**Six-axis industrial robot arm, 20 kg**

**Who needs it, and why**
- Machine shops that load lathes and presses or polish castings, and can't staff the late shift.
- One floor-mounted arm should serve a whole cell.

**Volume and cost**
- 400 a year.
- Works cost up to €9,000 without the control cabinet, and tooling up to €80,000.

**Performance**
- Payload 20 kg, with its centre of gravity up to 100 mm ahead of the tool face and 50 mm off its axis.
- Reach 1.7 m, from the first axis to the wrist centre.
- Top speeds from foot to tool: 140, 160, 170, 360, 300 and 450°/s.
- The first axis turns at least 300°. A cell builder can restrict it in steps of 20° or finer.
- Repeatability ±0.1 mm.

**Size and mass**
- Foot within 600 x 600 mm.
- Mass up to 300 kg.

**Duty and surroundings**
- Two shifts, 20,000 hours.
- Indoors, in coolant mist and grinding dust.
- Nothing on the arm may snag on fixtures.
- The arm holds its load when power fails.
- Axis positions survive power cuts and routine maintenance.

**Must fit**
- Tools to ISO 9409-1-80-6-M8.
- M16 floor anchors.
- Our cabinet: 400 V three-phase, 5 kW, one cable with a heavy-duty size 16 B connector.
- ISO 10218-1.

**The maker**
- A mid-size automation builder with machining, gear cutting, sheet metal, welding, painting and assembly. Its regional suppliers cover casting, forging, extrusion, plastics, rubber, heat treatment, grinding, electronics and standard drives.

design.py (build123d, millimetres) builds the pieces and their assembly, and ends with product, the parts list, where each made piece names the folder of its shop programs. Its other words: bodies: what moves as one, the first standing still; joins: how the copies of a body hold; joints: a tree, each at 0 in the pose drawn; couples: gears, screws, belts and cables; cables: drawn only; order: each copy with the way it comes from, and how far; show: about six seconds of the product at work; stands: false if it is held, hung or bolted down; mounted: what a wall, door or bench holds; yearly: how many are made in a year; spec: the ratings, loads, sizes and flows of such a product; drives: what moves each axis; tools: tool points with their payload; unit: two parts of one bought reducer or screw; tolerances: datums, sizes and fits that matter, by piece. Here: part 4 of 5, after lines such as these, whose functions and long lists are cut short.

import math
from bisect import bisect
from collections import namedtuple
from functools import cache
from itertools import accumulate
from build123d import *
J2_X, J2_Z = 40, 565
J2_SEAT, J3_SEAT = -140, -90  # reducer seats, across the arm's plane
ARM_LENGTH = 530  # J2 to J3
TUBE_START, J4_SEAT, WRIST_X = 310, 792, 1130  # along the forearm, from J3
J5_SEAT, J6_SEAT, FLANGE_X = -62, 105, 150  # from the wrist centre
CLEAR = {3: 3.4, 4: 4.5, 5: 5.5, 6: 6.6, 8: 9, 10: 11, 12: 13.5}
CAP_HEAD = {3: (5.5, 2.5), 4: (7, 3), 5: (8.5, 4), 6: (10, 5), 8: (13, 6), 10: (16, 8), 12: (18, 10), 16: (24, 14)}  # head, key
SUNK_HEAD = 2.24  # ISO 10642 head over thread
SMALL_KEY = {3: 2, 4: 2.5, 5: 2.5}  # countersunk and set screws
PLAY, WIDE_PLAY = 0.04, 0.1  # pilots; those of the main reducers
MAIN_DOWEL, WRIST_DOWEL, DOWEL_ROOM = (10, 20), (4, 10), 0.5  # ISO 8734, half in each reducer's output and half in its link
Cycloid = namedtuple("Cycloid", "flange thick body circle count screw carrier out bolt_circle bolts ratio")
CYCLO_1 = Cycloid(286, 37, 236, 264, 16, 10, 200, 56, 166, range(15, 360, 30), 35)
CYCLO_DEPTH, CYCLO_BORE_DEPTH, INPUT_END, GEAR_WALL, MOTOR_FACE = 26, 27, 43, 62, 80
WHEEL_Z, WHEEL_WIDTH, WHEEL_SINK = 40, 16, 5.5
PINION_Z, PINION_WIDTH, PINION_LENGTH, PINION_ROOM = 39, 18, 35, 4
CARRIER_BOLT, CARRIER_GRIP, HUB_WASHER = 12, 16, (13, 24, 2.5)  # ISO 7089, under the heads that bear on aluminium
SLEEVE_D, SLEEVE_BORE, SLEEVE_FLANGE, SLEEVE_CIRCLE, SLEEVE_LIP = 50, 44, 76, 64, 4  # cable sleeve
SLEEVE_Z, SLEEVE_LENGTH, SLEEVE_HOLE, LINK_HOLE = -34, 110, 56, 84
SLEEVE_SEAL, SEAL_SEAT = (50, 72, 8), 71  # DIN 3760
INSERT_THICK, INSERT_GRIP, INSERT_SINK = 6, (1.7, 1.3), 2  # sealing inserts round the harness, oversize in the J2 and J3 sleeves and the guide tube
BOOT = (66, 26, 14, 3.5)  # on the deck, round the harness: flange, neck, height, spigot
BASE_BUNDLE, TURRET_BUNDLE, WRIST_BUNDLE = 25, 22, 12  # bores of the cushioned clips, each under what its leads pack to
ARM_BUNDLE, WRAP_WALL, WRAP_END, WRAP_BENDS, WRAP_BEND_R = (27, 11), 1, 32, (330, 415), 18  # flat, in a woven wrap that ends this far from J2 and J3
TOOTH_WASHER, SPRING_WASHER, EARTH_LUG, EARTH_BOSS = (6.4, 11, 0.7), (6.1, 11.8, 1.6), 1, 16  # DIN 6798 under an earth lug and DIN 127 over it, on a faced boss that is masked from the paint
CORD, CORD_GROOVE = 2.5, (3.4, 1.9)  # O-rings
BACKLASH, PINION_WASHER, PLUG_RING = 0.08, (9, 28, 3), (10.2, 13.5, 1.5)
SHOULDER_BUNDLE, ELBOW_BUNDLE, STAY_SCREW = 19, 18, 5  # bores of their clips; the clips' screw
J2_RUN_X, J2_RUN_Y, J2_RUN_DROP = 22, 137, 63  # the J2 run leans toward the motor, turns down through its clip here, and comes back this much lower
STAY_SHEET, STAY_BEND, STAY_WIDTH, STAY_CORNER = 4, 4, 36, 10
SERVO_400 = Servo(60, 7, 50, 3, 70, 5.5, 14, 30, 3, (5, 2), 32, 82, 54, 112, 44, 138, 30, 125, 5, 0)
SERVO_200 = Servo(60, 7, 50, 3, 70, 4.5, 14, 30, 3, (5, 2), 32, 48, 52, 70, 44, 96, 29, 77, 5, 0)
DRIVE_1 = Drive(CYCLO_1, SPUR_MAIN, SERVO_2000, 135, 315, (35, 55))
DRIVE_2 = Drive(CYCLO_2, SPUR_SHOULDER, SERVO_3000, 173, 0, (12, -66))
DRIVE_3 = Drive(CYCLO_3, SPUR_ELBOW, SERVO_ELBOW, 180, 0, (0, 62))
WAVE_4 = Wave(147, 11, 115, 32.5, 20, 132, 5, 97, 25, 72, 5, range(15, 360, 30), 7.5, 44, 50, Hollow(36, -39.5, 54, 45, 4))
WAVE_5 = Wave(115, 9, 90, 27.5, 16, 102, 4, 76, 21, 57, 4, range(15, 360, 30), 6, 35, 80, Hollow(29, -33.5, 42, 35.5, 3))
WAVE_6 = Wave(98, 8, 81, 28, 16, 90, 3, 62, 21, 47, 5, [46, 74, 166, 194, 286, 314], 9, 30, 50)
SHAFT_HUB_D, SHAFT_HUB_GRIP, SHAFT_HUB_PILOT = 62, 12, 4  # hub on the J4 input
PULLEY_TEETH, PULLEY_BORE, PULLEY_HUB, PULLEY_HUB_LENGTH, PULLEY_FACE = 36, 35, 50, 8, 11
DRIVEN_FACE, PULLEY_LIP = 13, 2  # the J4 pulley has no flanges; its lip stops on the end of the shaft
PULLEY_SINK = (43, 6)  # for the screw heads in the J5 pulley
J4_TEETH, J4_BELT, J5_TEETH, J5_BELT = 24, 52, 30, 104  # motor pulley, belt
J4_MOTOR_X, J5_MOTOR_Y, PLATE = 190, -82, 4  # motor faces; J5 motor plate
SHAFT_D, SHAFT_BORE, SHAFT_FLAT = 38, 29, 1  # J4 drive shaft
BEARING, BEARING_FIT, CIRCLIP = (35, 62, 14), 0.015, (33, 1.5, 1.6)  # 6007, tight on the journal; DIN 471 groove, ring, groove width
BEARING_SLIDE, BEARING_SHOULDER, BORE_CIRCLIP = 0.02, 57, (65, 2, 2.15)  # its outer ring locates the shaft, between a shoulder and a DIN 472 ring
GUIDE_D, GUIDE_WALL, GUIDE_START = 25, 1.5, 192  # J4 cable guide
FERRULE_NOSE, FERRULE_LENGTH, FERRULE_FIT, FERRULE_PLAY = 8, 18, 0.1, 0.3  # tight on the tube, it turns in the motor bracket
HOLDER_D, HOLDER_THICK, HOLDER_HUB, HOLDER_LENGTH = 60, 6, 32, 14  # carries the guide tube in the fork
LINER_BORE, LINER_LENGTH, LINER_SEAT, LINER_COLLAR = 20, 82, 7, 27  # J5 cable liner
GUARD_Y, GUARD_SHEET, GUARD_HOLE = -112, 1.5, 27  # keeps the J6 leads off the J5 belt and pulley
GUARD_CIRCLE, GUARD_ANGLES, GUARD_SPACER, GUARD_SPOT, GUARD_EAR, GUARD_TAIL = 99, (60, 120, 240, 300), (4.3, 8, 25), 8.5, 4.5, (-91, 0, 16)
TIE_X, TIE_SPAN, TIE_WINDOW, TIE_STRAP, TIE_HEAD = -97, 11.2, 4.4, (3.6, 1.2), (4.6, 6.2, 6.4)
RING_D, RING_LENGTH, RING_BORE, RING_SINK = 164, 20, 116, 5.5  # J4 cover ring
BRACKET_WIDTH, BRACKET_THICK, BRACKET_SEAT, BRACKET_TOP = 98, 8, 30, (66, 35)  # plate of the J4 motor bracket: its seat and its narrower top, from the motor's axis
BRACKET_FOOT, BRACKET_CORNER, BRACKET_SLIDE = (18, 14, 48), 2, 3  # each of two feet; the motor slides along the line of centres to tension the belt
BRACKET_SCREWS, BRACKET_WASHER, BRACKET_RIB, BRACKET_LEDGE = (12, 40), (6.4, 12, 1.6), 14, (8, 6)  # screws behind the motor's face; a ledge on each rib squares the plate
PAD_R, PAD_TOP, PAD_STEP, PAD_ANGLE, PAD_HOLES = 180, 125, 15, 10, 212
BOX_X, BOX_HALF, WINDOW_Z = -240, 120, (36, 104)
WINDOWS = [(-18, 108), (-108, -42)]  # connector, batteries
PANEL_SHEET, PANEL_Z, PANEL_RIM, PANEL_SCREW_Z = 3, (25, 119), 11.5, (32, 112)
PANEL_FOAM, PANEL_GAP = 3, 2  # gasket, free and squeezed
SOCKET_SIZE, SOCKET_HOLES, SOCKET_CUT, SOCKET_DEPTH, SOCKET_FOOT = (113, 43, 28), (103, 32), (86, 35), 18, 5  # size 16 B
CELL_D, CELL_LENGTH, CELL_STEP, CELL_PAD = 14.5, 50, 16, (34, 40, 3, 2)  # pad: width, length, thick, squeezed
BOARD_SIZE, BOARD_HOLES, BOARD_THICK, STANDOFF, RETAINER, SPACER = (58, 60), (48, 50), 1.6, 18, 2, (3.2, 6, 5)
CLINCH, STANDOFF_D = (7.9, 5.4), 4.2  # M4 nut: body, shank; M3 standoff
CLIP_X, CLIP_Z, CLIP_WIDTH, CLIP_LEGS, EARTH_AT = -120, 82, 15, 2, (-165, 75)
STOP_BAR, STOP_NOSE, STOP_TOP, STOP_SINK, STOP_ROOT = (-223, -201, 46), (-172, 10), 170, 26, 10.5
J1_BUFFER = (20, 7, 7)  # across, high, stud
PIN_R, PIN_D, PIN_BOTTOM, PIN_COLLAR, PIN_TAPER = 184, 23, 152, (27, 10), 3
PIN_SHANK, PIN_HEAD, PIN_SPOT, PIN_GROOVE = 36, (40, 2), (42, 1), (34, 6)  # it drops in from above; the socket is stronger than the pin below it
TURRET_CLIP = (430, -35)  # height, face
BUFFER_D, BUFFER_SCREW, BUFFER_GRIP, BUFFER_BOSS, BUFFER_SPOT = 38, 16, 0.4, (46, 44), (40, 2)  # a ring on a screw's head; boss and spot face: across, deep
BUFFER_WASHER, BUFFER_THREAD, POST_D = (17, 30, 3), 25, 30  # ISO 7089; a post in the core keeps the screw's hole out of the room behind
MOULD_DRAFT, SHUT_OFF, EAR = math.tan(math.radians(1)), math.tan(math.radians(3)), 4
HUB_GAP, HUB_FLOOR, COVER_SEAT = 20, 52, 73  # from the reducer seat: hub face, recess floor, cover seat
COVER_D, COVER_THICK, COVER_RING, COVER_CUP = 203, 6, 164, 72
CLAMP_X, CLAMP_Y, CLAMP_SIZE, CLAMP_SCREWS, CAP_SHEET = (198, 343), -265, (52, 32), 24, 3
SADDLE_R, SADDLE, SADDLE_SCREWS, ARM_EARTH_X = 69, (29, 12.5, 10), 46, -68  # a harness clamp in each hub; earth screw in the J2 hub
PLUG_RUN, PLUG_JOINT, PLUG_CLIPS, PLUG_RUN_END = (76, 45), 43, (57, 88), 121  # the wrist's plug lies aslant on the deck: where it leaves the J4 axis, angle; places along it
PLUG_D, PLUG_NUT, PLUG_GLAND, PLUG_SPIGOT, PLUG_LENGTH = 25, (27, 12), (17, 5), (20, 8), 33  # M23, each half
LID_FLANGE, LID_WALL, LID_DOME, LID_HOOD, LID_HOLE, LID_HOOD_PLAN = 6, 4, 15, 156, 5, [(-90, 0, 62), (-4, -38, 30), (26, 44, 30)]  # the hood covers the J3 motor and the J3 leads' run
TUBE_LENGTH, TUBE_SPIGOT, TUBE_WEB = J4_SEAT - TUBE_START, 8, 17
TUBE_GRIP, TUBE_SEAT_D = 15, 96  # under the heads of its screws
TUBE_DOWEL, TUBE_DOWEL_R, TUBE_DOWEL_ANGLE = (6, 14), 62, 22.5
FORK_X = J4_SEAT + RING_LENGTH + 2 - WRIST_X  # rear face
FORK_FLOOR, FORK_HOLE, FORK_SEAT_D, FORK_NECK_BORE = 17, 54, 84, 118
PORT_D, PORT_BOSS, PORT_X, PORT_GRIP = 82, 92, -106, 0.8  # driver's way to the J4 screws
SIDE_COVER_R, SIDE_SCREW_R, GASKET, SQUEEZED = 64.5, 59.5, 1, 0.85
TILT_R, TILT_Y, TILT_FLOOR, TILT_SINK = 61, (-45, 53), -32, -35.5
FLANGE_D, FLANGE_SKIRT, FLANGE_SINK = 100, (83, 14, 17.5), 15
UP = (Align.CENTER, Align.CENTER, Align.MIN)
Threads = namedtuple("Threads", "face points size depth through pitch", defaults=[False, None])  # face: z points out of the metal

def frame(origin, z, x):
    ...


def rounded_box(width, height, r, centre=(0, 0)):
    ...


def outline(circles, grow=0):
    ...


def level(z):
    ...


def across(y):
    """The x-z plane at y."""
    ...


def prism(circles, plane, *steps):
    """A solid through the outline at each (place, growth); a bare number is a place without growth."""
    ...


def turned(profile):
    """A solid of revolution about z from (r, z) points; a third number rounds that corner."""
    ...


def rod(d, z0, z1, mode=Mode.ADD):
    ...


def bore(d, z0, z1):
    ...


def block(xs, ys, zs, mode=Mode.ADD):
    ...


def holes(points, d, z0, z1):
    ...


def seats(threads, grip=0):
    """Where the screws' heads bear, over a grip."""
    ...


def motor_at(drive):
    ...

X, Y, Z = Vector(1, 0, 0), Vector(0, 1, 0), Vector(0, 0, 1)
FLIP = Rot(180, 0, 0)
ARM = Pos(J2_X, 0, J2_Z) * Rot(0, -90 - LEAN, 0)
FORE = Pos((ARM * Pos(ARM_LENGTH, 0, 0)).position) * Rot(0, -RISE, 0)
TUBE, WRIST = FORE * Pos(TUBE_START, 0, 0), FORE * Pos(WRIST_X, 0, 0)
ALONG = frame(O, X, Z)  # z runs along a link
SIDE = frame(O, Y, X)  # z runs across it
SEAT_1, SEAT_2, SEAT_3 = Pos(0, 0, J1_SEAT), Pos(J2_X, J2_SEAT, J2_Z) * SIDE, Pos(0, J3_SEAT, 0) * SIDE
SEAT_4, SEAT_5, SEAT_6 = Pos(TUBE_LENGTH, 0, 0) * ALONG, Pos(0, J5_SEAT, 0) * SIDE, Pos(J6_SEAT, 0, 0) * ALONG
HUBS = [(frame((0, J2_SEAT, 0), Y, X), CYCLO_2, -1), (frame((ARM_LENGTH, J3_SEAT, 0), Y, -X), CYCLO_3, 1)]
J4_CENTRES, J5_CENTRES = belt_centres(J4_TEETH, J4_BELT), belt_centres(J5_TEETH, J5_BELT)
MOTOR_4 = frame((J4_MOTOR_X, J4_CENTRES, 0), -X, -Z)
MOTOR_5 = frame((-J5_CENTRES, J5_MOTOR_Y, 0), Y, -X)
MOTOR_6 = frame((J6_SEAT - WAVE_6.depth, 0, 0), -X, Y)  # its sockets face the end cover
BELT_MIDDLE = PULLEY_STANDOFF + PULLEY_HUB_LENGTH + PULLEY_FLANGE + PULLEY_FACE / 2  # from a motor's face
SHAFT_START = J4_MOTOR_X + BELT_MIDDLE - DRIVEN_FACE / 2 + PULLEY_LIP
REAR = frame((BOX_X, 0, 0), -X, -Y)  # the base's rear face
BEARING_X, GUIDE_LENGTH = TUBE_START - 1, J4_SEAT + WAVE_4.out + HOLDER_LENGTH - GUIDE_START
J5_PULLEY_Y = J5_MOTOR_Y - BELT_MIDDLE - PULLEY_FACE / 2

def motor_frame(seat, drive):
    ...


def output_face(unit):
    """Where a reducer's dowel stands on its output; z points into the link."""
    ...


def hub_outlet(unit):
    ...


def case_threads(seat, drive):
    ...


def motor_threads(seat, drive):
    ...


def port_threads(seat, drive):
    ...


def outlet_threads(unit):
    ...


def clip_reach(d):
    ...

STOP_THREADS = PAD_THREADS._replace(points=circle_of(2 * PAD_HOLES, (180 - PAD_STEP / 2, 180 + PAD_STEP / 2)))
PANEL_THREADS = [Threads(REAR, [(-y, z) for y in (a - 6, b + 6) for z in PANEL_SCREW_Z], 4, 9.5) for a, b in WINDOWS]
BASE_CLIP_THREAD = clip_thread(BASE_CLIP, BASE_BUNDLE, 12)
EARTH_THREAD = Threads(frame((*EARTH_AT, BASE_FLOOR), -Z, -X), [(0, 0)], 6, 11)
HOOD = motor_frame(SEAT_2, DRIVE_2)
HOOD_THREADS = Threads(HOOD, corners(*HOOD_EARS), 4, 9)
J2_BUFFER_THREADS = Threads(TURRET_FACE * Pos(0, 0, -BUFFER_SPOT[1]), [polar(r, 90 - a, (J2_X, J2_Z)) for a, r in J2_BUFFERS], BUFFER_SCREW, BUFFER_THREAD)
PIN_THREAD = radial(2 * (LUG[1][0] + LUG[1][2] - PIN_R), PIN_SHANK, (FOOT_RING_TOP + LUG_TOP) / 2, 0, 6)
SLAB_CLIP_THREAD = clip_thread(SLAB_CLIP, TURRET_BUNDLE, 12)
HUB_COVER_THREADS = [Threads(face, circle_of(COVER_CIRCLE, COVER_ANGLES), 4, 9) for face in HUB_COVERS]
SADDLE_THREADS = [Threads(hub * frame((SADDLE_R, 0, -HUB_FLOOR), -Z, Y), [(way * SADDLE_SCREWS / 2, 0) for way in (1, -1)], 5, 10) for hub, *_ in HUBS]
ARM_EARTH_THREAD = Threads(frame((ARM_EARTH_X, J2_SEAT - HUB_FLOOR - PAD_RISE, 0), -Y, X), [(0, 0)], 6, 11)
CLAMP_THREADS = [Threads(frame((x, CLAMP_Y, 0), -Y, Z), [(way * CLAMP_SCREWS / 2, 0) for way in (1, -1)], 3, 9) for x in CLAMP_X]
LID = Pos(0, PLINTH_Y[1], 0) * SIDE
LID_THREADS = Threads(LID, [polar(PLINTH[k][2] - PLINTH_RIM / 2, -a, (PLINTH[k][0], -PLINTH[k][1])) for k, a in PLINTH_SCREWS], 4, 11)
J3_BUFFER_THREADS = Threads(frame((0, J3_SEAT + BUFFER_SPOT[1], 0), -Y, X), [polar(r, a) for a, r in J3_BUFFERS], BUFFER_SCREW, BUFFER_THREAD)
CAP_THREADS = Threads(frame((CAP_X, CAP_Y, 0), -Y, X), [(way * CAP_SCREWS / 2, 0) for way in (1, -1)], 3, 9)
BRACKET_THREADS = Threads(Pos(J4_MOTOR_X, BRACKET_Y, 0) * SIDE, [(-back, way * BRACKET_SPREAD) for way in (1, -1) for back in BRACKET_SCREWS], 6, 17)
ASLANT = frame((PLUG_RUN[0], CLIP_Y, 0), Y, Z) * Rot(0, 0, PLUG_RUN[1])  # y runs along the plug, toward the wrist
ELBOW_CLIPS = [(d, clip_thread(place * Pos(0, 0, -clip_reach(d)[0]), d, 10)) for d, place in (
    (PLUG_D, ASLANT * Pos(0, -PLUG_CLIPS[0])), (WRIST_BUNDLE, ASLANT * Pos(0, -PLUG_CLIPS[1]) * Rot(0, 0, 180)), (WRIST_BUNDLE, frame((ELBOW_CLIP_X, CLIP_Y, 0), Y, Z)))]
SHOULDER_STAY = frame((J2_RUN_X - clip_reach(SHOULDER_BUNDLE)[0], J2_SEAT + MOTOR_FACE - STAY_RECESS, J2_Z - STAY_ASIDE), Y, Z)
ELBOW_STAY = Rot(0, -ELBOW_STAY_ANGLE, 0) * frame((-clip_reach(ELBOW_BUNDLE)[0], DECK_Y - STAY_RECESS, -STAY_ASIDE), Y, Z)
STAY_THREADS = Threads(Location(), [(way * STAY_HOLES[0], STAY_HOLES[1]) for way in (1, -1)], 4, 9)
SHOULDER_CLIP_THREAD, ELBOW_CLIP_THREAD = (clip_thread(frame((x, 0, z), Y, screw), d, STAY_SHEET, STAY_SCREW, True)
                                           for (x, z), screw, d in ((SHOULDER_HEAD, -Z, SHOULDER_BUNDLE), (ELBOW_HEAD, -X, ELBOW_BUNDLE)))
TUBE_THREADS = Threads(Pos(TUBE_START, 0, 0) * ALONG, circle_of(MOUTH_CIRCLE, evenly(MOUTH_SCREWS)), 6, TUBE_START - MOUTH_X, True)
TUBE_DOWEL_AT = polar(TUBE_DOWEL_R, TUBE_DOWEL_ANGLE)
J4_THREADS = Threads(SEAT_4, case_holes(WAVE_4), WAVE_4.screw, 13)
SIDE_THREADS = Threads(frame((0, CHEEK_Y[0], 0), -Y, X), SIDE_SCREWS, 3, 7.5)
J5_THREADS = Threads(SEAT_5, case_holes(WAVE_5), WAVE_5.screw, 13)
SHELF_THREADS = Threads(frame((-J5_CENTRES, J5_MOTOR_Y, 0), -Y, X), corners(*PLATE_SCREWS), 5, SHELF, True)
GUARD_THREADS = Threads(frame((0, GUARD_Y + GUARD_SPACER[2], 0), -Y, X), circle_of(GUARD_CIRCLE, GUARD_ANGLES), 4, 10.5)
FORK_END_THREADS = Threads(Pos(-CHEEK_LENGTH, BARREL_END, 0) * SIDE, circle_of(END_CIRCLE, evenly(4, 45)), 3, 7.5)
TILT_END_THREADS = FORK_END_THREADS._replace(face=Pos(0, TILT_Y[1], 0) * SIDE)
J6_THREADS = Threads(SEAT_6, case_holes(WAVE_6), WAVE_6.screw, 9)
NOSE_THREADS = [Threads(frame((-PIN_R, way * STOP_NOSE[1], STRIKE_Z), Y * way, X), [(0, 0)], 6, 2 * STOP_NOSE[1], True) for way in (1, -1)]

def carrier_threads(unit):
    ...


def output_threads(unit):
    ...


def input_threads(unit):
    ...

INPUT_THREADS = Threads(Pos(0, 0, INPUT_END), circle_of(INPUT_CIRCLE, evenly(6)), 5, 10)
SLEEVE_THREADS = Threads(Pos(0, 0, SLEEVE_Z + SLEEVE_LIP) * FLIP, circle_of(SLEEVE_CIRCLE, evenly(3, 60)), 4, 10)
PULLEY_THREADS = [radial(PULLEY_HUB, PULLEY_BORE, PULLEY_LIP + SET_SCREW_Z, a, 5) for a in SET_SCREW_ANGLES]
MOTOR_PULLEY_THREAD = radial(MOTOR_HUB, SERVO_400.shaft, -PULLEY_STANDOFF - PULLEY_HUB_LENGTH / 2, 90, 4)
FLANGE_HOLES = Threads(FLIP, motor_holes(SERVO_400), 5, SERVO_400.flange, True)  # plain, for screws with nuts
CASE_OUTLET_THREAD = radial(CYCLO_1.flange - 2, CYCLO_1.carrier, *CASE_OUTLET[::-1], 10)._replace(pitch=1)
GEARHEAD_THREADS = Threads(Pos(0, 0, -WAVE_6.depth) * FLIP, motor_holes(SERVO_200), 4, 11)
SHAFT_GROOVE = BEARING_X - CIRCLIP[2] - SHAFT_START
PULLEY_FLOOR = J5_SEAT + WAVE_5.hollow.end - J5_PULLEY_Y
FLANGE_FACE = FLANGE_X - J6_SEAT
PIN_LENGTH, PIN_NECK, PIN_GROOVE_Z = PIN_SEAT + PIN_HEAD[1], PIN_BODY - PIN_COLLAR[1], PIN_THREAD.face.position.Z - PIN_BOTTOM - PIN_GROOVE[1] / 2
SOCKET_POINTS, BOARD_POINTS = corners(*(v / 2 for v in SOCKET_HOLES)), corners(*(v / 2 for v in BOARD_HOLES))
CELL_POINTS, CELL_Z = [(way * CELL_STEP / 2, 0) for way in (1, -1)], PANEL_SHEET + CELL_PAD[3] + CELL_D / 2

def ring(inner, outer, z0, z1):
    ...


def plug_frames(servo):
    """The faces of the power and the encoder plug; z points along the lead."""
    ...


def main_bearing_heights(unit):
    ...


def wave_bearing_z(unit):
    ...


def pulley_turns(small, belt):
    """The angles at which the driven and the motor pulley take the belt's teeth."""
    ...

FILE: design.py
@cache
def make_washer(inner, outer, thick):
    with BuildPart() as washer:
        add(ring(inner, outer, 0, thick))
    return washer.part


def make_circlip():
    groove, thick, _ = CIRCLIP
    with BuildPart() as clip:
        with Locations((0, 0.8)):
            rod(groove + 6.2, 0, thick)
        with Locations(*[(way * 5, -groove / 2 - 2) for way in (1, -1)]):
            rod(5.6, 0, thick)
            bore(2.5, 0, thick)
        bore(groove, 0, thick)
        block((-2.5, 2.5), (-groove, 0), (0, thick), Mode.SUBTRACT)
    return clip.part


def make_bore_circlip():
    groove, thick, _ = BORE_CIRCLIP
    with BuildPart() as clip:
        rod(groove, 0, thick)
        with Locations((0, -1.1)):
            bore(groove - 8.8, 0, thick)
        with Locations(*[(way * 6.5, 4.5 - groove / 2) for way in (1, -1)]):
            rod(5.6, 0, thick)
            bore(2.5, 0, thick)
        block((-4, 4), (-groove, 0), (0, thick), Mode.SUBTRACT)
    return clip.part


def make_port_plug():
    r = PORT_D / 2
    with BuildPart() as plug:
        add(turned([(0, 0), (r - 5.5, 0), (r - 5.5, -8), (r - 1, -8), (r + PORT_GRIP, -6), (r + PORT_GRIP, 0), (r + 4, 0), (r + 3, 2), (0, 2)]))
    return plug.part


def make_sealing_insert():
    with BuildPart() as insert:
        rod(SLEEVE_BORE + INSERT_GRIP[0], 0, INSERT_THICK)
        for j, lanes in FLAT_LANES.items():
            for (a, b), d in zip(lanes, (LEADS[j], ENCODER_LEAD)):
                holes([(-b, a)], d + 0.2, 0, INSERT_THICK)
        block((-2, 2), (FLAT_LANES[4][0][0], SLEEVE_BORE), (0, INSERT_THICK), Mode.SUBTRACT)  # the slit through which the leads go in
    return insert.part


def make_shoulder_insert():
    """Its one opening takes the flat bundle; the slit to the rim runs through the earth lead's hole."""
    with BuildPart() as insert:
        rod(SLEEVE_BORE + INSERT_GRIP[0], 0, INSERT_THICK)
        add(prism(rounded_box(ARM_BUNDLE[1] + 2 * WRAP_WALL, ARM_BUNDLE[0] + 2 * WRAP_WALL, 2.5 + WRAP_WALL), level, 0, INSERT_THICK), mode=Mode.SUBTRACT)
        holes([(-12, 0)], 5, 0, INSERT_THICK)
        block((-SLEEVE_BORE, 0), (-0.5, 0.5), (0, INSERT_THICK), Mode.SUBTRACT)
    return insert.part


def make_wrist_insert():
    with BuildPart() as insert:
        rod(GUIDE_D - 2 * GUIDE_WALL + INSERT_GRIP[1], 0, INSERT_THICK)
        for j, lanes in WRIST_LANES.items():
            for lane, d in zip(lanes, (LEADS[j], ENCODER_LEAD)):
                holes([lane], d + 0.2, 0, INSERT_THICK)
    return insert.part


def make_cable_boot():
    flange, neck, height, spigot = BOOT
    r, inner = (SLEEVE_HOLE + PORT_GRIP) / 2, SLEEVE_D / 2
    with BuildPart() as boot:
        add(turned([(inner, -spigot), (r - 1, -spigot), (r, 1 - spigot), (r, 0), (flange / 2, 0), (flange / 2, 2), (r, 2), (neck / 2 + 1.5, height), (neck / 2, height), (inner, 2)]))
    return boot.part


def make_cable_tie():
    """Drawn round two leads and the guard's web, which lies on z = 0."""
    (width, thick), high = TIE_STRAP, GUARD_SHEET + ENCODER_LEAD
    with BuildPart() as tie:
        block((-width / 2, width / 2), (-TIE_SPAN / 2 - thick, TIE_SPAN / 2 + thick), (-thick, high + thick))
        fillet(tie.edges().filter_by(Axis.X), thick)
        with Locations((0, (TIE_SPAN + TIE_HEAD[0]) / 2, GUARD_SHEET + 0.5)):
            Box(*TIE_HEAD[1::-1], TIE_HEAD[2], align=UP)
        block((-width, width), (-TIE_SPAN / 2, TIE_SPAN / 2), (0, high), Mode.SUBTRACT)
    return tie.part


def make_saddle():
    span, height, width = SADDLE
    with BuildPart() as saddle:
        block((-(SADDLE_SCREWS + width) / 2, (SADDLE_SCREWS + width) / 2), (-width / 2, width / 2), (0, CLIP_LEGS))
        add(prism(rounded_box(span + 2 * CLIP_LEGS, 2 * (height + CLIP_LEGS), 5), across, -width / 2, width / 2))
        add(prism(rounded_box(span, 2 * height, 3), across, -width, width), mode=Mode.SUBTRACT)
        split(bisect_by=Plane.XY)
        holes(SADDLE_THREADS[0].points, CLEAR[SADDLE_THREADS[0].size], 0, CLIP_LEGS)
    return saddle.part


WRAP_Y = [seat - HUB_FLOOR - WRAP_WALL - ARM_BUNDLE[1] / 2 for seat in (J2_SEAT, J3_SEAT)]
WRAP_PATH = [(WRAP_END, WRAP_Y[0], 0), (WRAP_BENDS[0], WRAP_Y[0], 0), (WRAP_BENDS[1], WRAP_Y[1], 0), (ARM_LENGTH - WRAP_END, WRAP_Y[1], 0)]


def make_harness_wrap():
    width, height = ARM_BUNDLE
    with BuildPart() as wrap:
        with BuildLine() as path:
            FilletPolyline(*WRAP_PATH, radius=WRAP_BEND_R)
        with BuildSketch(Plane(WRAP_PATH[0], x_dir=Z, z_dir=X)):
            RectangleRounded(width + 2 * WRAP_WALL, height + 2 * WRAP_WALL, 2.5 + WRAP_WALL)
            RectangleRounded(width, height, 2.5, mode=Mode.SUBTRACT)
        sweep(path=path.wire())
    return wrap.part


def make_wrist_connector(plug):
    """The socket or the plug, from the face where they meet back to its cable gland."""
    (spigot, deep), (gland, neck), key = PLUG_SPIGOT, PLUG_GLAND, 2
    with BuildPart() as half:
        add(turned([(0, 0), (PLUG_D / 2, 0), (PLUG_D / 2, PLUG_LENGTH - neck - 2), (gland / 2, PLUG_LENGTH - neck), (gland / 2, PLUG_LENGTH), (0, PLUG_LENGTH)]))
        if plug:
            rod(PLUG_NUT[0], 0, PLUG_NUT[1])
            bore(spigot, 0, deep)
            block((0, spigot / 2 + 1), (-key / 2, key / 2), (0, deep), Mode.SUBTRACT)
        else:
            rod(spigot - WIDE_PLAY, 0.5 - deep, 0)
            block((0, spigot / 2 + 0.8), ((WIDE_PLAY - key) / 2, (key - WIDE_PLAY) / 2), (0.5 - deep, 0))
    return half.part


def make_flange_nut():
    with BuildPart() as nut:
        with BuildSketch():
            RegularPolygon(4, 6, major_radius=False)
        extrude(amount=5)
        add(turned([(0, 0), (5.9, 0), (5.9, 1), (3.9, 1.8), (0, 1.8)]))
        bore(5, 0, 5)
    return nut.part


def make_p_clip(d, size=6):
    height, screw = clip_reach(d)
    with BuildPart() as clip:
        with Locations(frame((0, 0, height), Y, X)):
            rod(2 * height, -CLIP_WIDTH / 2, CLIP_WIDTH / 2)
        block((0, screw + CLIP_WIDTH / 2), (-CLIP_WIDTH / 2, CLIP_WIDTH / 2), (0, CLIP_LEGS))
        with Locations(frame((0, 0, height), Y, X)):
            bore(d, -CLIP_WIDTH, CLIP_WIDTH)
        holes([(screw, 0)], size + 0.4, 0, CLIP_LEGS)
    return clip.part


def make_buffer_ring():
    with BuildPart() as buffer:
        r, hole = BUFFER_D / 2, (CAP_HEAD[BUFFER_SCREW][0] - BUFFER_GRIP) / 2
        add(turned([(hole + 1, 0), (r, 0), (r, BUFFER_SCREW - 1.5), (r - 1.5, BUFFER_SCREW), (hole, BUFFER_SCREW), (hole, 1)]))
    return buffer.part


def make_stud_buffer():
    d, height, stud = J1_BUFFER
    with BuildPart() as buffer:
        add(turned([(0, -stud), (3, -stud), (3, 0), (d / 2, 0), (d / 2, height - 2), (d / 2 - 2, height), (0, height)]))
    return buffer.part


def make_connector():
    length, width, height = SOCKET_SIZE
    with BuildPart() as socket:
        extrude(outline(rounded_box(length, width, 4)), amount=SOCKET_FOOT, dir=Z)
        add(prism(rounded_box(SOCKET_CUT[0] + 7, width, 4), level, 0, height))
        add(prism(rounded_box(SOCKET_CUT[0] - 2, SOCKET_CUT[1] - 1, 2), level, -SOCKET_DEPTH, 0))
        add(prism(rounded_box(*SOCKET_CUT, 2), level, height - 12, height), mode=Mode.SUBTRACT)
        with Locations(*[(x, 0) for x in (-22.5, -7.5, 7.5, 22.5)]):  # contact modules
            block((-6.5, 6.5), (-14, 14), (height - 12, height - 2))
        with Locations(*[frame((x, 0, height - 10), Y, X) for x in (-30, 30)]):  # pins for the hood's levers
            rod(6, width / 2 - 1, width / 2 + 5)
            rod(6, 1 - width / 2, -width / 2 - 5)
        holes(SOCKET_POINTS, CLEAR[4], 0, SOCKET_FOOT)
    return socket.part


def make_cell():
    with BuildPart() as cell:
        r, end = CELL_D / 2, CELL_LENGTH / 2
        add(turned([(0, -end), (r, -end, 1.5), (r, end, 1.5), (0, end)]))
    return cell.part


def make_cell_pad():
    with BuildPart() as foam:
        Box(*CELL_PAD[:3], align=UP)
    return foam.part


def make_ring_terminal():
    with BuildPart() as terminal:
        add(ring(6.4, 12, 0, EARTH_LUG))
        block((5, 12), (-2.5, 2.5), (0, EARTH_LUG))
        with Locations(frame((10, 0, 3), X, Z)):
            rod(6, 0, 12)
    return terminal.part


def make_clinch_nut():
    with BuildPart() as nut:
        add(ring(4, CLINCH[0], 0, 2))
        add(ring(4, CLINCH[1], -0.9, 0))
    return nut.part


@cache
def make_dowel(d, length):
    r, end = d / 2, d / 10
    with BuildPart() as dowel:
        add(turned([(0, 0), (r - end, 0), (r, end), (r, length - end), (r - end, length), (0, length)]))
    return dowel.part


def screw_blank(size, length, head, key, top, depth):
    """A shank under a head's outline, with a hexagon socket."""
    with BuildPart() as screw:
        add(turned([(0, -length), (0.4 * size, -length), (size / 2, 0.1 * size - length), *head, (0, top)]))
        with BuildSketch(level(top)):
            RegularPolygon(key / 2, 6, major_radius=False)
        extrude(amount=-depth, mode=Mode.SUBTRACT)
    return screw.part


@cache
def make_cap_screw(size, length):
    head, key = CAP_HEAD[size]
    return screw_blank(size, length, [(size / 2, 0), (head / 2, 0), (head / 2, 0.9 * size), (head / 2 - 0.1 * size, size)], key, size, 0.55 * size)


@cache
def make_sunk_screw(size, length):
    r = SUNK_HEAD * size / 2
    return screw_blank(size, length, [(size / 2, size / 2 - r), (r, 0)], SMALL_KEY[size], 0, 0.4 * size)


@cache
def make_set_screw(size, length):
    return screw_blank(size, length, [(size / 2, 0)], size / 2, 0, 0.6 * size)


@cache
def make_grease_plug():
    return screw_blank(10, 8, [(5, 0), (7, 0), (7, 2.5), (6.5, 3)], 5, 3, 5)


# ================================================================ where each copy sits, on which body, and in which order it goes in
AT, BODIES, JOINS = {}, {"base": []}, []


def fit(name, body, *places):
    """Places copies of a piece on a body, and gives their names."""
    known = AT.setdefault(name, [])
    names = [f"{name}-{len(known) + k + 1}" for k in range(len(places))]
    known.extend(places)
    BODIES.setdefault(body, []).extend(names)
    return names


def axis_of(place):
    return Plane(place).z_dir


def listed(vector):
    return [round(v, 6) + 0 for v in vector]


def put(names, way, travel):
    return {"put": names, "from": listed(way), "travel": travel}


def lay(name, body, place, travel, into=None, join="press"):
    """One copy that comes in against its own z axis, or along it if the travel is negative."""
    names = fit(name, body, place)
    if into:
        JOINS.append([*names, into, join])
    return put(names, axis_of(place) * math.copysign(1, travel), abs(travel))


def drive_in(name, body, link, threads, grip, travel=40):
    """A set of screws into the threads of a piece that stands at link."""
    return put(fit(name, body, *(link * seat for seat in seats(threads, grip))), axis_of(link * threads.face), travel)


def group(name, steps, way, travel):
    return [{"group": name, "steps": steps}, put([f"@{name}"], way, travel)]


def servo_parts(name, body, place, rotor_body, rotor_place):
    return {"put": [*(copy for part in ("stator", "brake", "encoder") for copy in fit(f"{name} {part}", body, place)), *fit(f"{name} rotor", rotor_body, rotor_place)]}


def output_dowel(body, at, unit, into):
    """Pressed into a cycloidal reducer's carrier; at the wrist into the bare link, since no anvil gets behind a strain wave unit's output."""
    name, (_, length), way = ("Main dowel", MAIN_DOWEL, 1) if isinstance(unit, Cycloid) else ("Wrist dowel", WRIST_DOWEL, -1)
    return lay(name, body, at * output_face(unit) * Pos(0, 0, -length / 2), way * length, into)


def grease_plug(body, link, threads, travel=40):
    return [drive_in("Plug ring", body, link, threads, 0, travel), drive_in("Grease plug", body, link, threads, PLUG_RING[2], travel)]

def cycloid_steps(j, casting, link, seat, drive, case_body, carrier_body):
    """The seal and the reducer of a main joint, with its gear wheel and cable sleeve."""
    at, unit, shaft = link * seat, drive.reducer, f"J{j} input"
    turn, inward = at * Rot(0, 0, drive.angle), axis_of(at)
    output = {1: at, 2: ARM * HUBS[0][0], 3: ARM * HUBS[1][0]}[j]
    races = [at * Pos(0, 0, z) for z in main_bearing_heights(unit)]
    bench = [
        {"put": [*fit(f"J{j} reducer case", case_body, at), *fit(f"J{j} reducer carrier", carrier_body, output), *fit(f"J{j} reducer input", shaft, turn),
                 *fit(f"J{j} main bearing outer ring", case_body, *races), *fit(f"J{j} main bearing inner ring", carrier_body, *races)]},
        output_dowel(carrier_body, output, unit, f"J{j} reducer carrier-1"),  # while the carrier's back is still free for the anvil
        lay(f"J{j} case O-ring", case_body, at * Pos(0, 0, -CORD_GROOVE[1] / 2), 50),
        lay(WHEELS[j], shaft, turn * Pos(0, 0, WHEEL_Z), 20),
        drive_in("Thread lock screw M5x16", shaft, turn, INPUT_THREADS, WHEEL_Z + WHEEL_WIDTH - WHEEL_SINK - INPUT_END),
        lay("Sleeve O-ring", carrier_body, output * Pos(0, 0, SLEEVE_Z + SLEEVE_LIP + CORD_GROOVE[1] / 2), -40),
        lay("Cable sleeve", carrier_body, output * Pos(0, 0, SLEEVE_Z), -150),
        drive_in("Screw M4x12", carrier_body, output, SLEEVE_THREADS, SLEEVE_LIP, 50),
        *(grease_plug(case_body, at, CASE_OUTLET_THREAD) if j == 1 else [lay("Outlet O-ring", carrier_body, output * Pos(*hub_outlet(unit), CORD_GROOVE[1] / 2 - unit.out), -20)])]
    return [lay("Sleeve seal", case_body, at * Pos(0, 0, SEAL_SEAT) * FLIP, 100, casting),
            *group(f"J{j} reducer", bench, -inward, 110),
            drive_in("Screw M10x45" if j == 1 else "Screw M8x25", case_body, link, case_threads(seat, drive), unit.thick - unit.screw - 1, 60)]


def servo_steps(j, link, seat, drive, body):
    """The motor of a main joint with its pinion, and the grease plug beside it."""
    at, size, rotor, servo = link * motor_frame(seat, drive), "Main" if j < 3 else "Elbow", f"J{j} rotor", drive.servo
    turn = link * seat * Pos(*motor_at(drive), MOTOR_FACE) * Rot(0, 0, drive.angle + 180 / drive.spur.pinion * (1 - drive.spur.pinion % 2))
    end = PINION_Z - MOTOR_FACE
    bench = [servo_parts(MAIN_MOTORS[j], body, at, rotor, turn),
             lay(f"{size} motor O-ring", body, at * Pos(0, 0, CORD_GROOVE[1] / 2), -50),
             lay(f"{size} pinion", rotor, turn * Pos(0, 0, end), -45),
             lay("Pinion washer", rotor, turn * Pos(0, 0, end - PINION_WASHER[2]), -10),
             lay("Thread lock screw M8x16", rotor, turn * Pos(0, 0, end - PINION_WASHER[2]) * FLIP, 25)]
    path = [Z * 54, X * -200] if j == 1 else [axis_of(at) * 160]  # the J1 motor's way stays free when the J2 motor is on
    return [{"group": f"J{j} motor", "steps": bench}, {"put": [f"@J{j} motor"], "path": [listed(move) for move in path]},
            drive_in("Screw M8x20", body, link, motor_threads(seat, drive), servo.flange),
            *grease_plug(body, link, port_threads(seat, drive))]


def wave_parts(j, at, case_body, output_body, input_place):
    race = at * Pos(0, 0, wave_bearing_z(WAVES[j]))
    return {"put": [*fit(f"J{j} strain wave case", case_body, at), *fit(f"J{j} strain wave output", output_body, at), *fit(f"J{j} wave generator", f"J{j} input", input_place),
                    *fit(f"J{j} crossed roller outer ring", case_body, race), *fit(f"J{j} crossed roller inner ring", output_body, race)]}


def set_screws(name, body, link, all_threads, length, tip):
    """Set screws whose tips bear on a shaft at the radius tip."""
    return [drive_in(name, body, link, threads, tip + length - math.hypot(threads.face.position.X, threads.face.position.Y), 12) for threads in all_threads]


def motor_pulley(j, turn):
    return [lay(f"J{j} motor pulley", f"J{j} rotor", turn, -30), *set_screws("Thread lock set screw M4x6", f"J{j} rotor", turn, [MOTOR_PULLEY_THREAD], 6, SERVO_400.shaft / 2 - PLAY / 4)]


def sealed_cover(name, body, link, threads):
    at = link * threads.face
    return [lay(f"{name} gasket", body, at * Pos(0, 0, (SQUEEZED - GASKET) / 2), 20), lay(f"{name} cover", body, at * Pos(0, 0, SQUEEZED), 20),
            drive_in("Countersunk screw M3x10", body, link, threads, SQUEEZED + CAP_SHEET)]


def p_clip(d, body, link, threads):
    return [lay(f"Harness clip {d}", body, link * threads.face, 120), drive_in("Screw M6x10", body, link, threads, CLIP_LEGS, 120)]


def stay_steps(name, body, at, d, clip):
    """A harness stay gets its clip on the bench, and is screwed into its recess."""
    bench = [{"put": fit(name, body, at)}, lay(f"Harness clip {d}", body, at * clip.face, 40), drive_in("Thread lock screw M5x10", body, at, clip, CLIP_LEGS)]
    return [*group(name.lower(), bench, axis_of(at), 240), drive_in("Thread lock screw M4x12", body, at, STAY_THREADS, STAY_SHEET, 20)]


def buffers(body, link, threads):
    washers, screws = (drive_in(name, body, link, threads, grip) for name, grip in (("Buffer washer", 0), ("Screw M16x25", BUFFER_WASHER[2])))
    return [washers, screws, *(lay("Stop buffer", body, link * seat, 20, screw) for seat, screw in zip(seats(threads, BUFFER_WASHER[2]), screws["put"]))]


def hub_screws(hub, unit):
    return [drive_in("Hub washer", "upper arm", ARM * hub, carrier_threads(unit), CARRIER_GRIP, 70),
            drive_in("Screw M12x35", "upper arm", ARM * hub, carrier_threads(unit), CARRIER_GRIP + HUB_WASHER[2], 70),
            *grease_plug("upper arm", ARM * hub, outlet_threads(unit), 70)]


def earth_screw(body, link, threads, travel):
    grips = accumulate((0, TOOTH_WASHER[2], EARTH_LUG, SPRING_WASHER[2]))
    return [drive_in(name, body, link, threads, grip, travel) for name, grip in zip(("Tooth washer", "Earth terminal", "Spring washer", "Earth screw M6x12"), grips)]


HERE, WAVES, MAIN_MOTORS = Location(), {4: WAVE_4, 5: WAVE_5, 6: WAVE_6}, {1: "Turret motor", 2: "Shoulder motor", 3: "Elbow motor"}
WHEELS = {1: "Main gear wheel", 2: "Shoulder gear wheel", 3: "Elbow gear wheel"}
AHEAD = Plane(FORE).x_dir
BELT_4, BELT_5 = FORE * frame((J4_MOTOR_X + BELT_MIDDLE, 0, 0), X, Y), WRIST * frame((0, J5_MOTOR_Y - BELT_MIDDLE, 0), Y, -X)
TURNS_4, TURNS_5 = pulley_turns(J4_TEETH, J4_BELT), pulley_turns(J5_TEETH, J5_BELT)
PULLEY_4, PULLEY_5 = (belt * Rot(0, 0, turns[0]) * Pos(0, 0, -face / 2) for belt, turns, face in ((BELT_4, TURNS_4, DRIVEN_FACE), (BELT_5, TURNS_5, PULLEY_FACE)))
SHAFT = PULLEY_4 * Pos(0, 0, PULLEY_LIP)
INPUT_4, INPUT_5 = SHAFT * Pos(0, 0, J4_SEAT - SHAFT_START), PULLEY_5 * Pos(0, 0, J5_SEAT - J5_PULLEY_Y)
ROTOR_4 = BELT_4 * Pos(J4_CENTRES, 0, -BELT_MIDDLE) * Rot(0, 0, TURNS_4[1]) * FLIP
ROTOR_5 = BELT_5 * Pos(J5_CENTRES, 0, BELT_MIDDLE) * Rot(0, 0, TURNS_5[1])
SHAFT_HUB = INPUT_4 * Pos(0, 0, WAVE_4.hollow.end - SHAFT_HUB_GRIP)
HOLDER = TUBE * SEAT_4 * Pos(0, 0, WAVE_4.out)
BEARING_AT = FORE * Pos(BEARING_X, 0, 0) * ALONG
BRACKET, GUARD = FORE * frame((J4_MOTOR_X, J4_CENTRES, 0), X, -Z), WRIST * frame((0, GUARD_Y, 0), -Y, X)
WRIST_PLUG, WRIST_SOCKET = (FORE * ASLANT * frame((0, -PLUG_JOINT, 0), Y * way, Z) for way in (1, -1))
PANELS = [REAR * Pos(-sum(window) / 2, sum(WINDOW_Z) / 2, PANEL_GAP) for window in WINDOWS]
INNER = PANELS[1] * Pos(0, 0, PANEL_SHEET) * Rot(0, 180, 0)  # on the battery panel's outer face, looking in
BOARD_Z = STANDOFF + RETAINER + SPACER[2]
NUT_THREADS = Threads(HERE, SOCKET_POINTS, 4, PANEL_SHEET)
STANDOFF_THREADS = Threads(Pos(0, 0, STANDOFF), BOARD_POINTS, 3, STANDOFF)

ORDER = [
    {"put": fit("Base", "base", HERE)},
    *p_clip(BASE_BUNDLE, "base", HERE, BASE_CLIP_THREAD),
    *earth_screw("base", HERE, EARTH_THREAD, 20),
    *group("turret", [
        {"put": fit("Turret", "turret", HERE)},
        lay("Stop pin", "turret", Pos(PIN_R, 0, PIN_BOTTOM), PIN_LENGTH + 10),  # it holds the drive's peak torque; a run into the stop at speed bends it below its collar, and it is changed
        *set_screws("Thread lock set screw M6x10", "turret", Pos(PIN_R, 0), [PIN_THREAD], 10, PIN_GROOVE[0] / 2),
        *cycloid_steps(1, "Turret-1", HERE, SEAT_1, DRIVE_1, "turret", "base")], Z, 60),
    drive_in("Screw M12x35", "base", SEAT_1, carrier_threads(CYCLO_1), CARRIER_GRIP, 50),
    *cycloid_steps(2, "Turret-1", HERE, SEAT_2, DRIVE_2, "turret", "upper arm"),
    lay("Shoulder insert", "upper arm", ARM * HUBS[0][0] * Pos(0, 0, SLEEVE_Z + INSERT_SINK), -20, "Cable sleeve-2"),  # packed with putty once the leads are in, which is not drawn
    *p_clip(TURRET_BUNDLE, "turret", HERE, SLAB_CLIP_THREAD),
    lay("Cable boot", "turret", SEAT_1 * Pos(0, 0, MOTOR_FACE), 20, "Turret-1"),
    *servo_steps(1, HERE, SEAT_1, DRIVE_1, "turret"),
    *servo_steps(2, HERE, SEAT_2, DRIVE_2, "turret"),
    *stay_steps("Shoulder harness stay", "turret", SHOULDER_STAY, SHOULDER_BUNDLE, SHOULDER_CLIP_THREAD),
    *buffers("turret", HERE, J2_BUFFER_THREADS),
    put(fit("Upper arm", "upper arm", ARM), -Y, 40),
    *hub_screws(*HUBS[0][:2]),
    *earth_screw("upper arm", ARM, ARM_EARTH_THREAD, 70),
    *group("elbow", [
        {"put": fit("Elbow housing", "elbow", FORE)},
        *cycloid_steps(3, "Elbow housing-1", FORE, SEAT_3, DRIVE_3, "elbow", "upper arm"),
        lay("Sealing insert", "upper arm", ARM * HUBS[1][0] * Pos(0, 0, SLEEVE_Z + INSERT_SINK), -20, "Cable sleeve-3"),
        *buffers("elbow", FORE, J3_BUFFER_THREADS)], Y, 50),
    *hub_screws(*HUBS[1][:2]),
    {"put": fit("Harness wrap", "upper arm", ARM), "in_place": "threaded"},
    *(step for threads in SADDLE_THREADS for step in (lay("Harness saddle", "upper arm", ARM * threads.face, 70, "Harness wrap-1", "clamp"),
                                                      drive_in("Thread lock screw M5x10", "upper arm", ARM, threads, CLIP_LEGS, 70))),
    *group("forearm", [
        {"put": fit("Forearm tube", "elbow", TUBE)},
        lay("Tube dowel", "elbow", TUBE * ALONG * Pos(*TUBE_DOWEL_AT, 8 - TUBE_DOWEL[1]), -20, "Forearm tube-1"),
        *group("J4 shaft", [
            {"put": fit("Drive shaft", "J4 input", SHAFT)},
            put(fit("Shaft bearing outer ring", "elbow", BEARING_AT) + fit("Shaft bearing inner ring", "J4 input", BEARING_AT), -AHEAD, 130),
            lay("Shaft circlip", "J4 input", SHAFT * Pos(0, 0, SHAFT_GROOVE + CIRCLIP[2] - CIRCLIP[1]), -110)], -AHEAD, TUBE_LENGTH),
        lay("Bore circlip", "elbow", BEARING_AT * Pos(0, 0, -BORE_CIRCLIP[2]), -110),
        lay("Driven pulley", "J4 input", PULLEY_4, -30),
        *set_screws("Thread lock set screw M5x8", "J4 input", PULLEY_4, PULLEY_THREADS, 8, PULLEY_BORE / 2 - SHAFT_FLAT)], AHEAD, 120),
    drive_in("Screw M6x30", "elbow", FORE, TUBE_THREADS, TUBE_GRIP, TUBE_LENGTH + 20),  # driven from the wrist end, with a long bit
    *group("J4 unit", [
        wave_parts(4, TUBE * SEAT_4, "elbow", "fork", INPUT_4),
        lay("Shaft hub", "J4 input", SHAFT_HUB, -20),
        drive_in("Thread lock screw M4x16", "J4 input", INPUT_4, input_threads(WAVE_4), SHAFT_HUB_GRIP)], AHEAD, 70),
    lay("J4 cover ring", "elbow", TUBE * SEAT_4, 40),
    drive_in("Screw M5x25", "elbow", TUBE, J4_THREADS, RING_LENGTH - RING_SINK),
    *group("guide", [
        {"put": fit("Guide tube", "fork", FORE * Pos(GUIDE_START, 0, 0) * ALONG)},
        lay("Guide holder", "fork", HOLDER, 20, "Guide tube-1", "glue"),
        lay("Wrist insert", "fork", HOLDER * Pos(0, 0, HOLDER_LENGTH - INSERT_THICK - INSERT_SINK), 15, "Guide tube-1")], AHEAD, GUIDE_LENGTH + 10),
    lay("Guide ferrule", "fork", FORE * Pos(GUIDE_START - FERRULE_NOSE, 0, 0) * ALONG, -20, "Guide tube-1"),
    *group("wrist plug", [
        {"put": fit(f"Harness clip {PLUG_D}", "elbow", FORE * ELBOW_CLIPS[0][1].face)},
        put(fit("Wrist socket", "elbow", WRIST_SOCKET) + fit("Wrist plug", "elbow", WRIST_PLUG), axis_of(WRIST_PLUG), 40)], Y, 120),
    drive_in("Screw M6x10", "elbow", FORE, ELBOW_CLIPS[0][1], CLIP_LEGS, 120),
    *(step for d, threads in ELBOW_CLIPS[1:] for step in p_clip(d, "elbow", FORE, threads)),
    *stay_steps("Elbow harness stay", "elbow", FORE * ELBOW_STAY, ELBOW_BUNDLE, ELBOW_CLIP_THREAD),
    *servo_steps(3, FORE, SEAT_3, DRIVE_3, "elbow"),
    {"group": "J4 motor", "steps": [
        servo_parts("Wrist motor", "elbow", FORE * MOTOR_4, "J4 rotor", ROTOR_4),
        lay("Motor bracket", "elbow", BRACKET, 90),
        put(fit("Flange nut", "elbow", *(BRACKET * Pos(x, y, BRACKET_THICK) for x, y in FLANGE_HOLES.points)), AHEAD, 30),
        drive_in("Thread lock screw M5x20", "elbow", BRACKET, FLANGE_HOLES, SERVO_400.flange, 140),
        *motor_pulley(4, ROTOR_4),
        {"put": fit("J4 belt", "elbow", BELT_4), "in_place": "wound"}]},  # endless: it is hung on the motor's pulley, and slides onto the driven one as the bracket goes home
    {"put": ["@J4 motor"], "path": [listed(AHEAD * -36), listed(Y * 120)]},  # to change the belt it comes out the same way, and the wrist's plug is pulled
    drive_in("Bracket washer", "elbow", FORE, BRACKET_THREADS, BRACKET_FOOT[1], 70),
    drive_in("Screw M6x30", "elbow", FORE, BRACKET_THREADS, BRACKET_FOOT[1] + BRACKET_WASHER[2], 70),
    *group("wrist fork", [
        {"put": fit("Wrist fork", "fork", WRIST)},
        output_dowel("fork", TUBE * SEAT_4, WAVE_4, "Wrist fork-1")], AHEAD, 30),  # the wrist's flanges go together with a film of sealant, which is not drawn
    drive_in("Thread lock screw M5x20", "fork", TUBE * SEAT_4, output_threads(WAVE_4), FORK_X + WRIST_X + FORK_FLOOR - J4_SEAT - WAVE_4.out, 30),
    lay("Port plug", "fork", WRIST * Pos(PORT_X, 0, 0) * ALONG, 15, "Wrist fork-1"),
    *group("J5 unit", [
        wave_parts(5, WRIST * SEAT_5, "fork", "tilt", INPUT_5),
        lay("Wrist pulley", "J5 input", PULLEY_5, -20),
        drive_in("Thread lock screw M3x12", "J5 input", INPUT_5, input_threads(WAVE_5), PULLEY_FLOOR - PULLEY_SINK[1])], Y, 80),
    drive_in("Screw M4x20", "fork", WRIST, J5_THREADS, WAVE_5.thick),
    *group("tilt housing", [
        {"put": fit("Tilt housing", "tilt", WRIST)},
        output_dowel("tilt", WRIST * SEAT_5, WAVE_5, "Tilt housing-1"),
        lay("Cable liner", "tilt", WRIST * Pos(0, TILT_FLOOR - LINER_LENGTH, 0) * SIDE, -20, "Tilt housing-1", "glue")], Y, 90),
    drive_in("Thread lock screw M4x10", "tilt", WRIST * SEAT_5, output_threads(WAVE_5), TILT_SINK - J5_SEAT - WAVE_5.out),
    *group("J5 motor", [
        servo_parts("Wrist motor", "fork", WRIST * MOTOR_5, "J5 rotor", ROTOR_5),
        lay("Motor plate", "fork", WRIST * SHELF_THREADS.face, 40),
        put(fit("Flange nut", "fork", *(WRIST * MOTOR_5 * Pos(x, y, SERVO_400.flange) for x, y in FLANGE_HOLES.points)), Y, 140),
        drive_in("Thread lock screw M5x16", "fork", WRIST * MOTOR_5, FLANGE_HOLES, PLATE, 20),
        *motor_pulley(5, ROTOR_5)], -Y, 200),
    drive_in("Thread lock screw M5x10", "fork", WRIST, SHELF_THREADS, PLATE),
    {"put": fit("J5 belt", "fork", BELT_5), "in_place": "wound"},  # endless: over the motor's flange first, then onto the plain pulley with the motor slid in
    drive_in("Guard spacer", "fork", WRIST, GUARD_THREADS, 0),
    lay("Cable guard", "fork", GUARD, 20),
    drive_in("Thread lock screw M4x35", "fork", WRIST, GUARD_THREADS, GUARD_SPACER[2] + GUARD_SHEET),
    {"put": fit("Cable tie", "fork", GUARD * Pos(TIE_X, 0)), "in_place": "tied"},
    *group("J6 drive", [
        wave_parts(6, WRIST * SEAT_6, "tilt", "flange", WRIST * MOTOR_6 * Pos(0, 0, -WAVE_6.depth) * FLIP),
        {**servo_parts("J6 motor", "tilt", WRIST * MOTOR_6, "J6 input", WRIST * MOTOR_6), "from": listed(-AHEAD), "travel": 40},
        drive_in("Screw M4x16", "tilt", WRIST * SEAT_6, GEARHEAD_THREADS, SERVO_200.flange, 20)], AHEAD, 140),
    drive_in("Screw M3x16", "tilt", WRIST, J6_THREADS, WAVE_6.thick),
    *group("tool flange", [
        {"put": fit("Tool flange", "flange", WRIST * SEAT_6)},
        output_dowel("flange", WRIST * SEAT_6, WAVE_6, "Tool flange-1")], AHEAD, 20),
    drive_in("Thread lock screw M5x16", "flange", WRIST * SEAT_6, output_threads(WAVE_6), FLANGE_FACE - FLANGE_SINK - WAVE_6.out),
    *sealed_cover("Side", "fork", WRIST, SIDE_THREADS),
    *sealed_cover("End", "fork", WRIST, FORK_END_THREADS),
    *sealed_cover("End", "tilt", WRIST, TILT_END_THREADS),
    lay("Cap gasket", "elbow", FORE * CAP_THREADS.face * Pos(0, 0, (SQUEEZED - GASKET) / 2), 20),
    lay("Elbow cap", "elbow", FORE * CAP_THREADS.face * Pos(0, 0, SQUEEZED), 20),
    drive_in("Countersunk screw M3x10", "elbow", FORE, CAP_THREADS, SQUEEZED + CAP_SHEET),
    lay("Lid gasket", "elbow", FORE * LID * Pos(0, 0, (SQUEEZED - GASKET) / 2), 160),
    lay("Elbow lid", "elbow", FORE * LID * Pos(0, 0, SQUEEZED), 160),
    drive_in("Screw M4x16", "elbow", FORE, LID_THREADS, SQUEEZED + LID_FLANGE),
    *(step for threads in HUB_COVER_THREADS for step in (lay("Hub cover", "upper arm", ARM * threads.face, 110), drive_in("Countersunk screw M4x12", "upper arm", ARM, threads, COVER_THICK, 110))),  # sealant fills the gaps at rim and rib, which is not drawn
    *(step for threads in CLAMP_THREADS for step in (lay("Clamp plate", "upper arm", ARM * threads.face, 20), drive_in("Countersunk screw M3x10", "upper arm", ARM, threads, CAP_SHEET))),
    lay("J2 motor cover", "turret", HOOD, 240),
    drive_in("Screw M4x10", "turret", HERE, HOOD_THREADS, EAR),
    *group("J1 stop", [{"put": fit("Stop block", "base", HERE)}, *(drive_in("J1 buffer", "base", HERE, threads, 0, 15) for threads in NOSE_THREADS)], -X, 60),
    drive_in("Screw M8x30", "base", HERE, STOP_THREADS, STOP_TOP - STOP_SINK - PAD_TOP, 120),
    *(lay(f"{name} gasket", "base", at * Pos(0, 0, -(PANEL_GAP + PANEL_FOAM) / 2), 20) for name, at in zip(("Connector", "Battery"), PANELS)),
    *(drive_in("Panel spacer", "base", HERE, threads, 0, 20) for threads in PANEL_THREADS),
    *group("connector panel", [
        {"put": fit("Connector panel", "base", PANELS[0])},
        *(lay("Clinch nut", "base", PANELS[0] * Pos(*at) * FLIP, 10, "Connector panel-1") for at in SOCKET_POINTS),
        lay("Base connector", "base", PANELS[0] * Pos(0, 0, PANEL_SHEET), 30),
        drive_in("Screw M4x12", "base", PANELS[0], NUT_THREADS, PANEL_SHEET + SOCKET_FOOT)], -X, 30),
    *group("battery panel", [
        {"put": fit("Battery panel", "base", PANELS[1])},
        *(lay("Standoff", "base", INNER * Pos(*at), 20, "Battery panel-1") for at in BOARD_POINTS),
        lay("Cell pad", "base", INNER * Pos(0, 0, PANEL_SHEET), 20, "Battery panel-1", "glue"),
        put(fit("Encoder cell", "base", *(INNER * frame((*at, CELL_Z), Y, X) for at in CELL_POINTS)), X, 20),
        lay("Cell retainer", "base", INNER * Pos(0, 0, STANDOFF), 20),
        drive_in("Board spacer", "base", INNER, STANDOFF_THREADS, RETAINER, 10),
        lay("Battery board", "base", INNER * Pos(0, 0, BOARD_Z), 20),
        drive_in("Screw M3x16", "base", INNER, STANDOFF_THREADS, BOARD_Z + BOARD_THICK - STANDOFF, 20)], -X, 50),
    *(drive_in("Thread lock screw M4x12", "base", HERE, threads, PANEL_GAP + PANEL_SHEET) for threads in PANEL_THREADS),
]
JOINS += [["Shaft bearing inner ring-1", "Drive shaft-1", "press"], [f"Harness clip {PLUG_D}-2", "Wrist socket-1", "clamp"]]


# ================================================================ harness
def at_link(body, link, *points):
    return [(body, (link * Pos(*point)).position) for point in points]


def in_lane(trunk, side, lane):
    """The corners of one cable of a bundle: lane is its place along side."""
    ways = [(b - a).normalized() for (_, a), (_, b) in zip(trunk, trunk[1:])]
    side = (side - ways[0] * side.dot(ways[0])).normalized()
    offset = side * lane[0] + ways[0].cross(side) * lane[1]
    out = [(trunk[0][0], trunk[0][1] + offset)]
    for (body, corner), u, v in zip(trunk[1:], ways, ways[1:] + ways[-1:]):
        mitre = (u + v).normalized()
        out.append((body, corner + offset - u * (offset.dot(mitre) / u.dot(mitre))))
        offset -= mitre * (2 * offset.dot(mitre))
    return out


def cable(d, finish, *runs):
    """A cable through the corners of its runs, with each corner rounded."""
    path = [corner for run in runs for corner in run]
    ways = [(b - a).normalized() for (_, a), (_, b) in zip(path, path[1:])]
    through = [(*path[0], ways[0])]
    for (body, corner), u, v in zip(path[1:], ways, ways[1:]):
        reach = BEND * d * math.tan(math.radians(u.get_angle(v) / 2))
        through += [(body, corner - u * reach, u), (body, corner + v * reach, v)] if reach > 1 else [(body, corner, (u + v).normalized())]
    return {"d": d, "finish": finish, "through": [[body, listed(point), listed(way)] for body, point, way in [*through, (*path[-1], ways[-1])]]}


def to_plug(body, motor, servo, k, *corners_before):
    """The last corners of a lead, in its plug's coordinates (x along the motor, z out of the plug)."""
    return at_link(body, motor * plug_frames(servo)[k], *corners_before, (0, 0, 0))


BEND = 3.15  # radius over diameter
# A lead is a bunch of fine-stranded single cores with thin ETFE walls in a braided sleeve, made to twist 400 degrees a metre.
# The leads are clamped untwisted with every axis in the middle of its range. Through J2 and J3 they lie loose, with no wrap or tie, as far as the clip on the stay.
LEADS = {1: 9, 2: 9, 3: 8, 4: 6, 5: 6, 6: 5}  # power and brake
ENCODER_LEAD = 5

# places of the power and the encoder lead in each bundle; the clips and saddles squeeze the leads a little against each other
BASE_LANES = {1: ((7.9, -1.1), (6.4, -7.6)), 2: ((-6.9, 4), (-9.7, -2.1)), 3: ((0, 8.4), (6.2, 5.4)), 4: ((-3.9, -8.5), (1.2, -9.9)), 5: ((1.6, -4.6), (-5.1, -3.4)), 6: ((2.3, 2.7), (-1.4, -0.3))}
TURRET_LANES = {2: ((-5.1, 3.9), (-8.2, -1.9)), 3: ((2.4, 6.5), (7.7, 3.5)), 4: ((-2.4, -7.6), (2.8, -7.9)), 5: ((6.2, -4.1), (-3.6, -2.5)), 6: ((4, 0.6), (1.1, -3.1))}
SHOULDER_LANES = {3: ((5, 2.1), (5.4, -4.4)), 4: ((-6.2, -1.6), (-5.8, 3.8)), 5: ((-0.3, 6.5), (-3.2, -6.2)), 6: ((-1.6, 1.2), (0.7, -3))}
EARTH_LANES = (-8.4, -6.2), (-6.8, -5.8), (1.2, -7.4)
ARM_LANES = {3: ((9.4, 0), (3.3, 0)), 4: ((-10.4, 2.3), (-10.9, -2.9)), 5: ((-5.8, -2.3), (-5.3, 2.9)), 6: ((-0.5, -2.5), (-0.5, 2.5))}
FLAT_LANES = {3: ((13, 0), (6, 0)), 4: ((-13.5, 3), (-13.5, -3)), 5: ((-6.5, -3), (-6.5, 3)), 6: ((-0.5, -3), (-0.5, 3))}  # fanned out for the sealing insert
ELBOW_LANES = {3: ((5, -0.3), (2.7, -5.9)), 4: ((-2.4, -5.5), (-6.2, -1.9)), 5: ((-1.8, 5.7), (-5.9, 2.7)), 6: ((3.3, 5.6), (-1.5, 0.2))}
CLIP_LANES = {5: ((2.1, -2.1), (-2.8, -2)), 6: ((2, 2.8), (-2.4, 2.4))}
WRIST_LANES = {5: ((3.5, -3.5), (-3.5, -3.5)), 6: ((3.5, 3.5), (-3.5, 3.5))}
CLIP_LEVEL, RISER_Y = CLIP_Z - clip_reach(BASE_BUNDLE)[0], TURRET_CLIP[1] + clip_reach(TURRET_BUNDLE)[0]
SOCKET_BACK = (PANELS[0] * Pos(0, 0, PANEL_SHEET - SOCKET_DEPTH)).position
BASE_TRUNK = at_link("base", HERE, SOCKET_BACK, SOCKET_BACK + X * 16, (CLIP_X - 28, 0, CLIP_LEVEL), (0, 0, CLIP_LEVEL), (0, 0, 120)) + at_link("turret", HERE, (0, 0, 262), (0, 0, 285))
RETURN_Z, BRANCH_Y = J2_Z - J2_RUN_DROP, 75  # the way out to the shoulder's stay; where the J2 motor's leads leave it
TURRET_TRUNK = BASE_TRUNK + at_link("turret", HERE, (J2_X, RISER_Y, 350), (J2_X, RISER_Y, TURRET_CLIP[0] + CLIP_WIDTH), (J2_RUN_X, RISER_Y, RETURN_Z), (J2_RUN_X, BRANCH_Y, RETURN_Z))
WRAP_TRUNK = at_link("upper arm", ARM, (0, -166, 0), (0, WRAP_Y[0], 0), *WRAP_PATH[1:])
SHOULDER_TRUNK = WRAP_TRUNK[:1] + at_link("turret", HERE, (J2_RUN_X, J2_RUN_Y, J2_Z), (J2_RUN_X, J2_RUN_Y, RETURN_Z)) + TURRET_TRUNK[-1:]  # from the arm, back to the turret
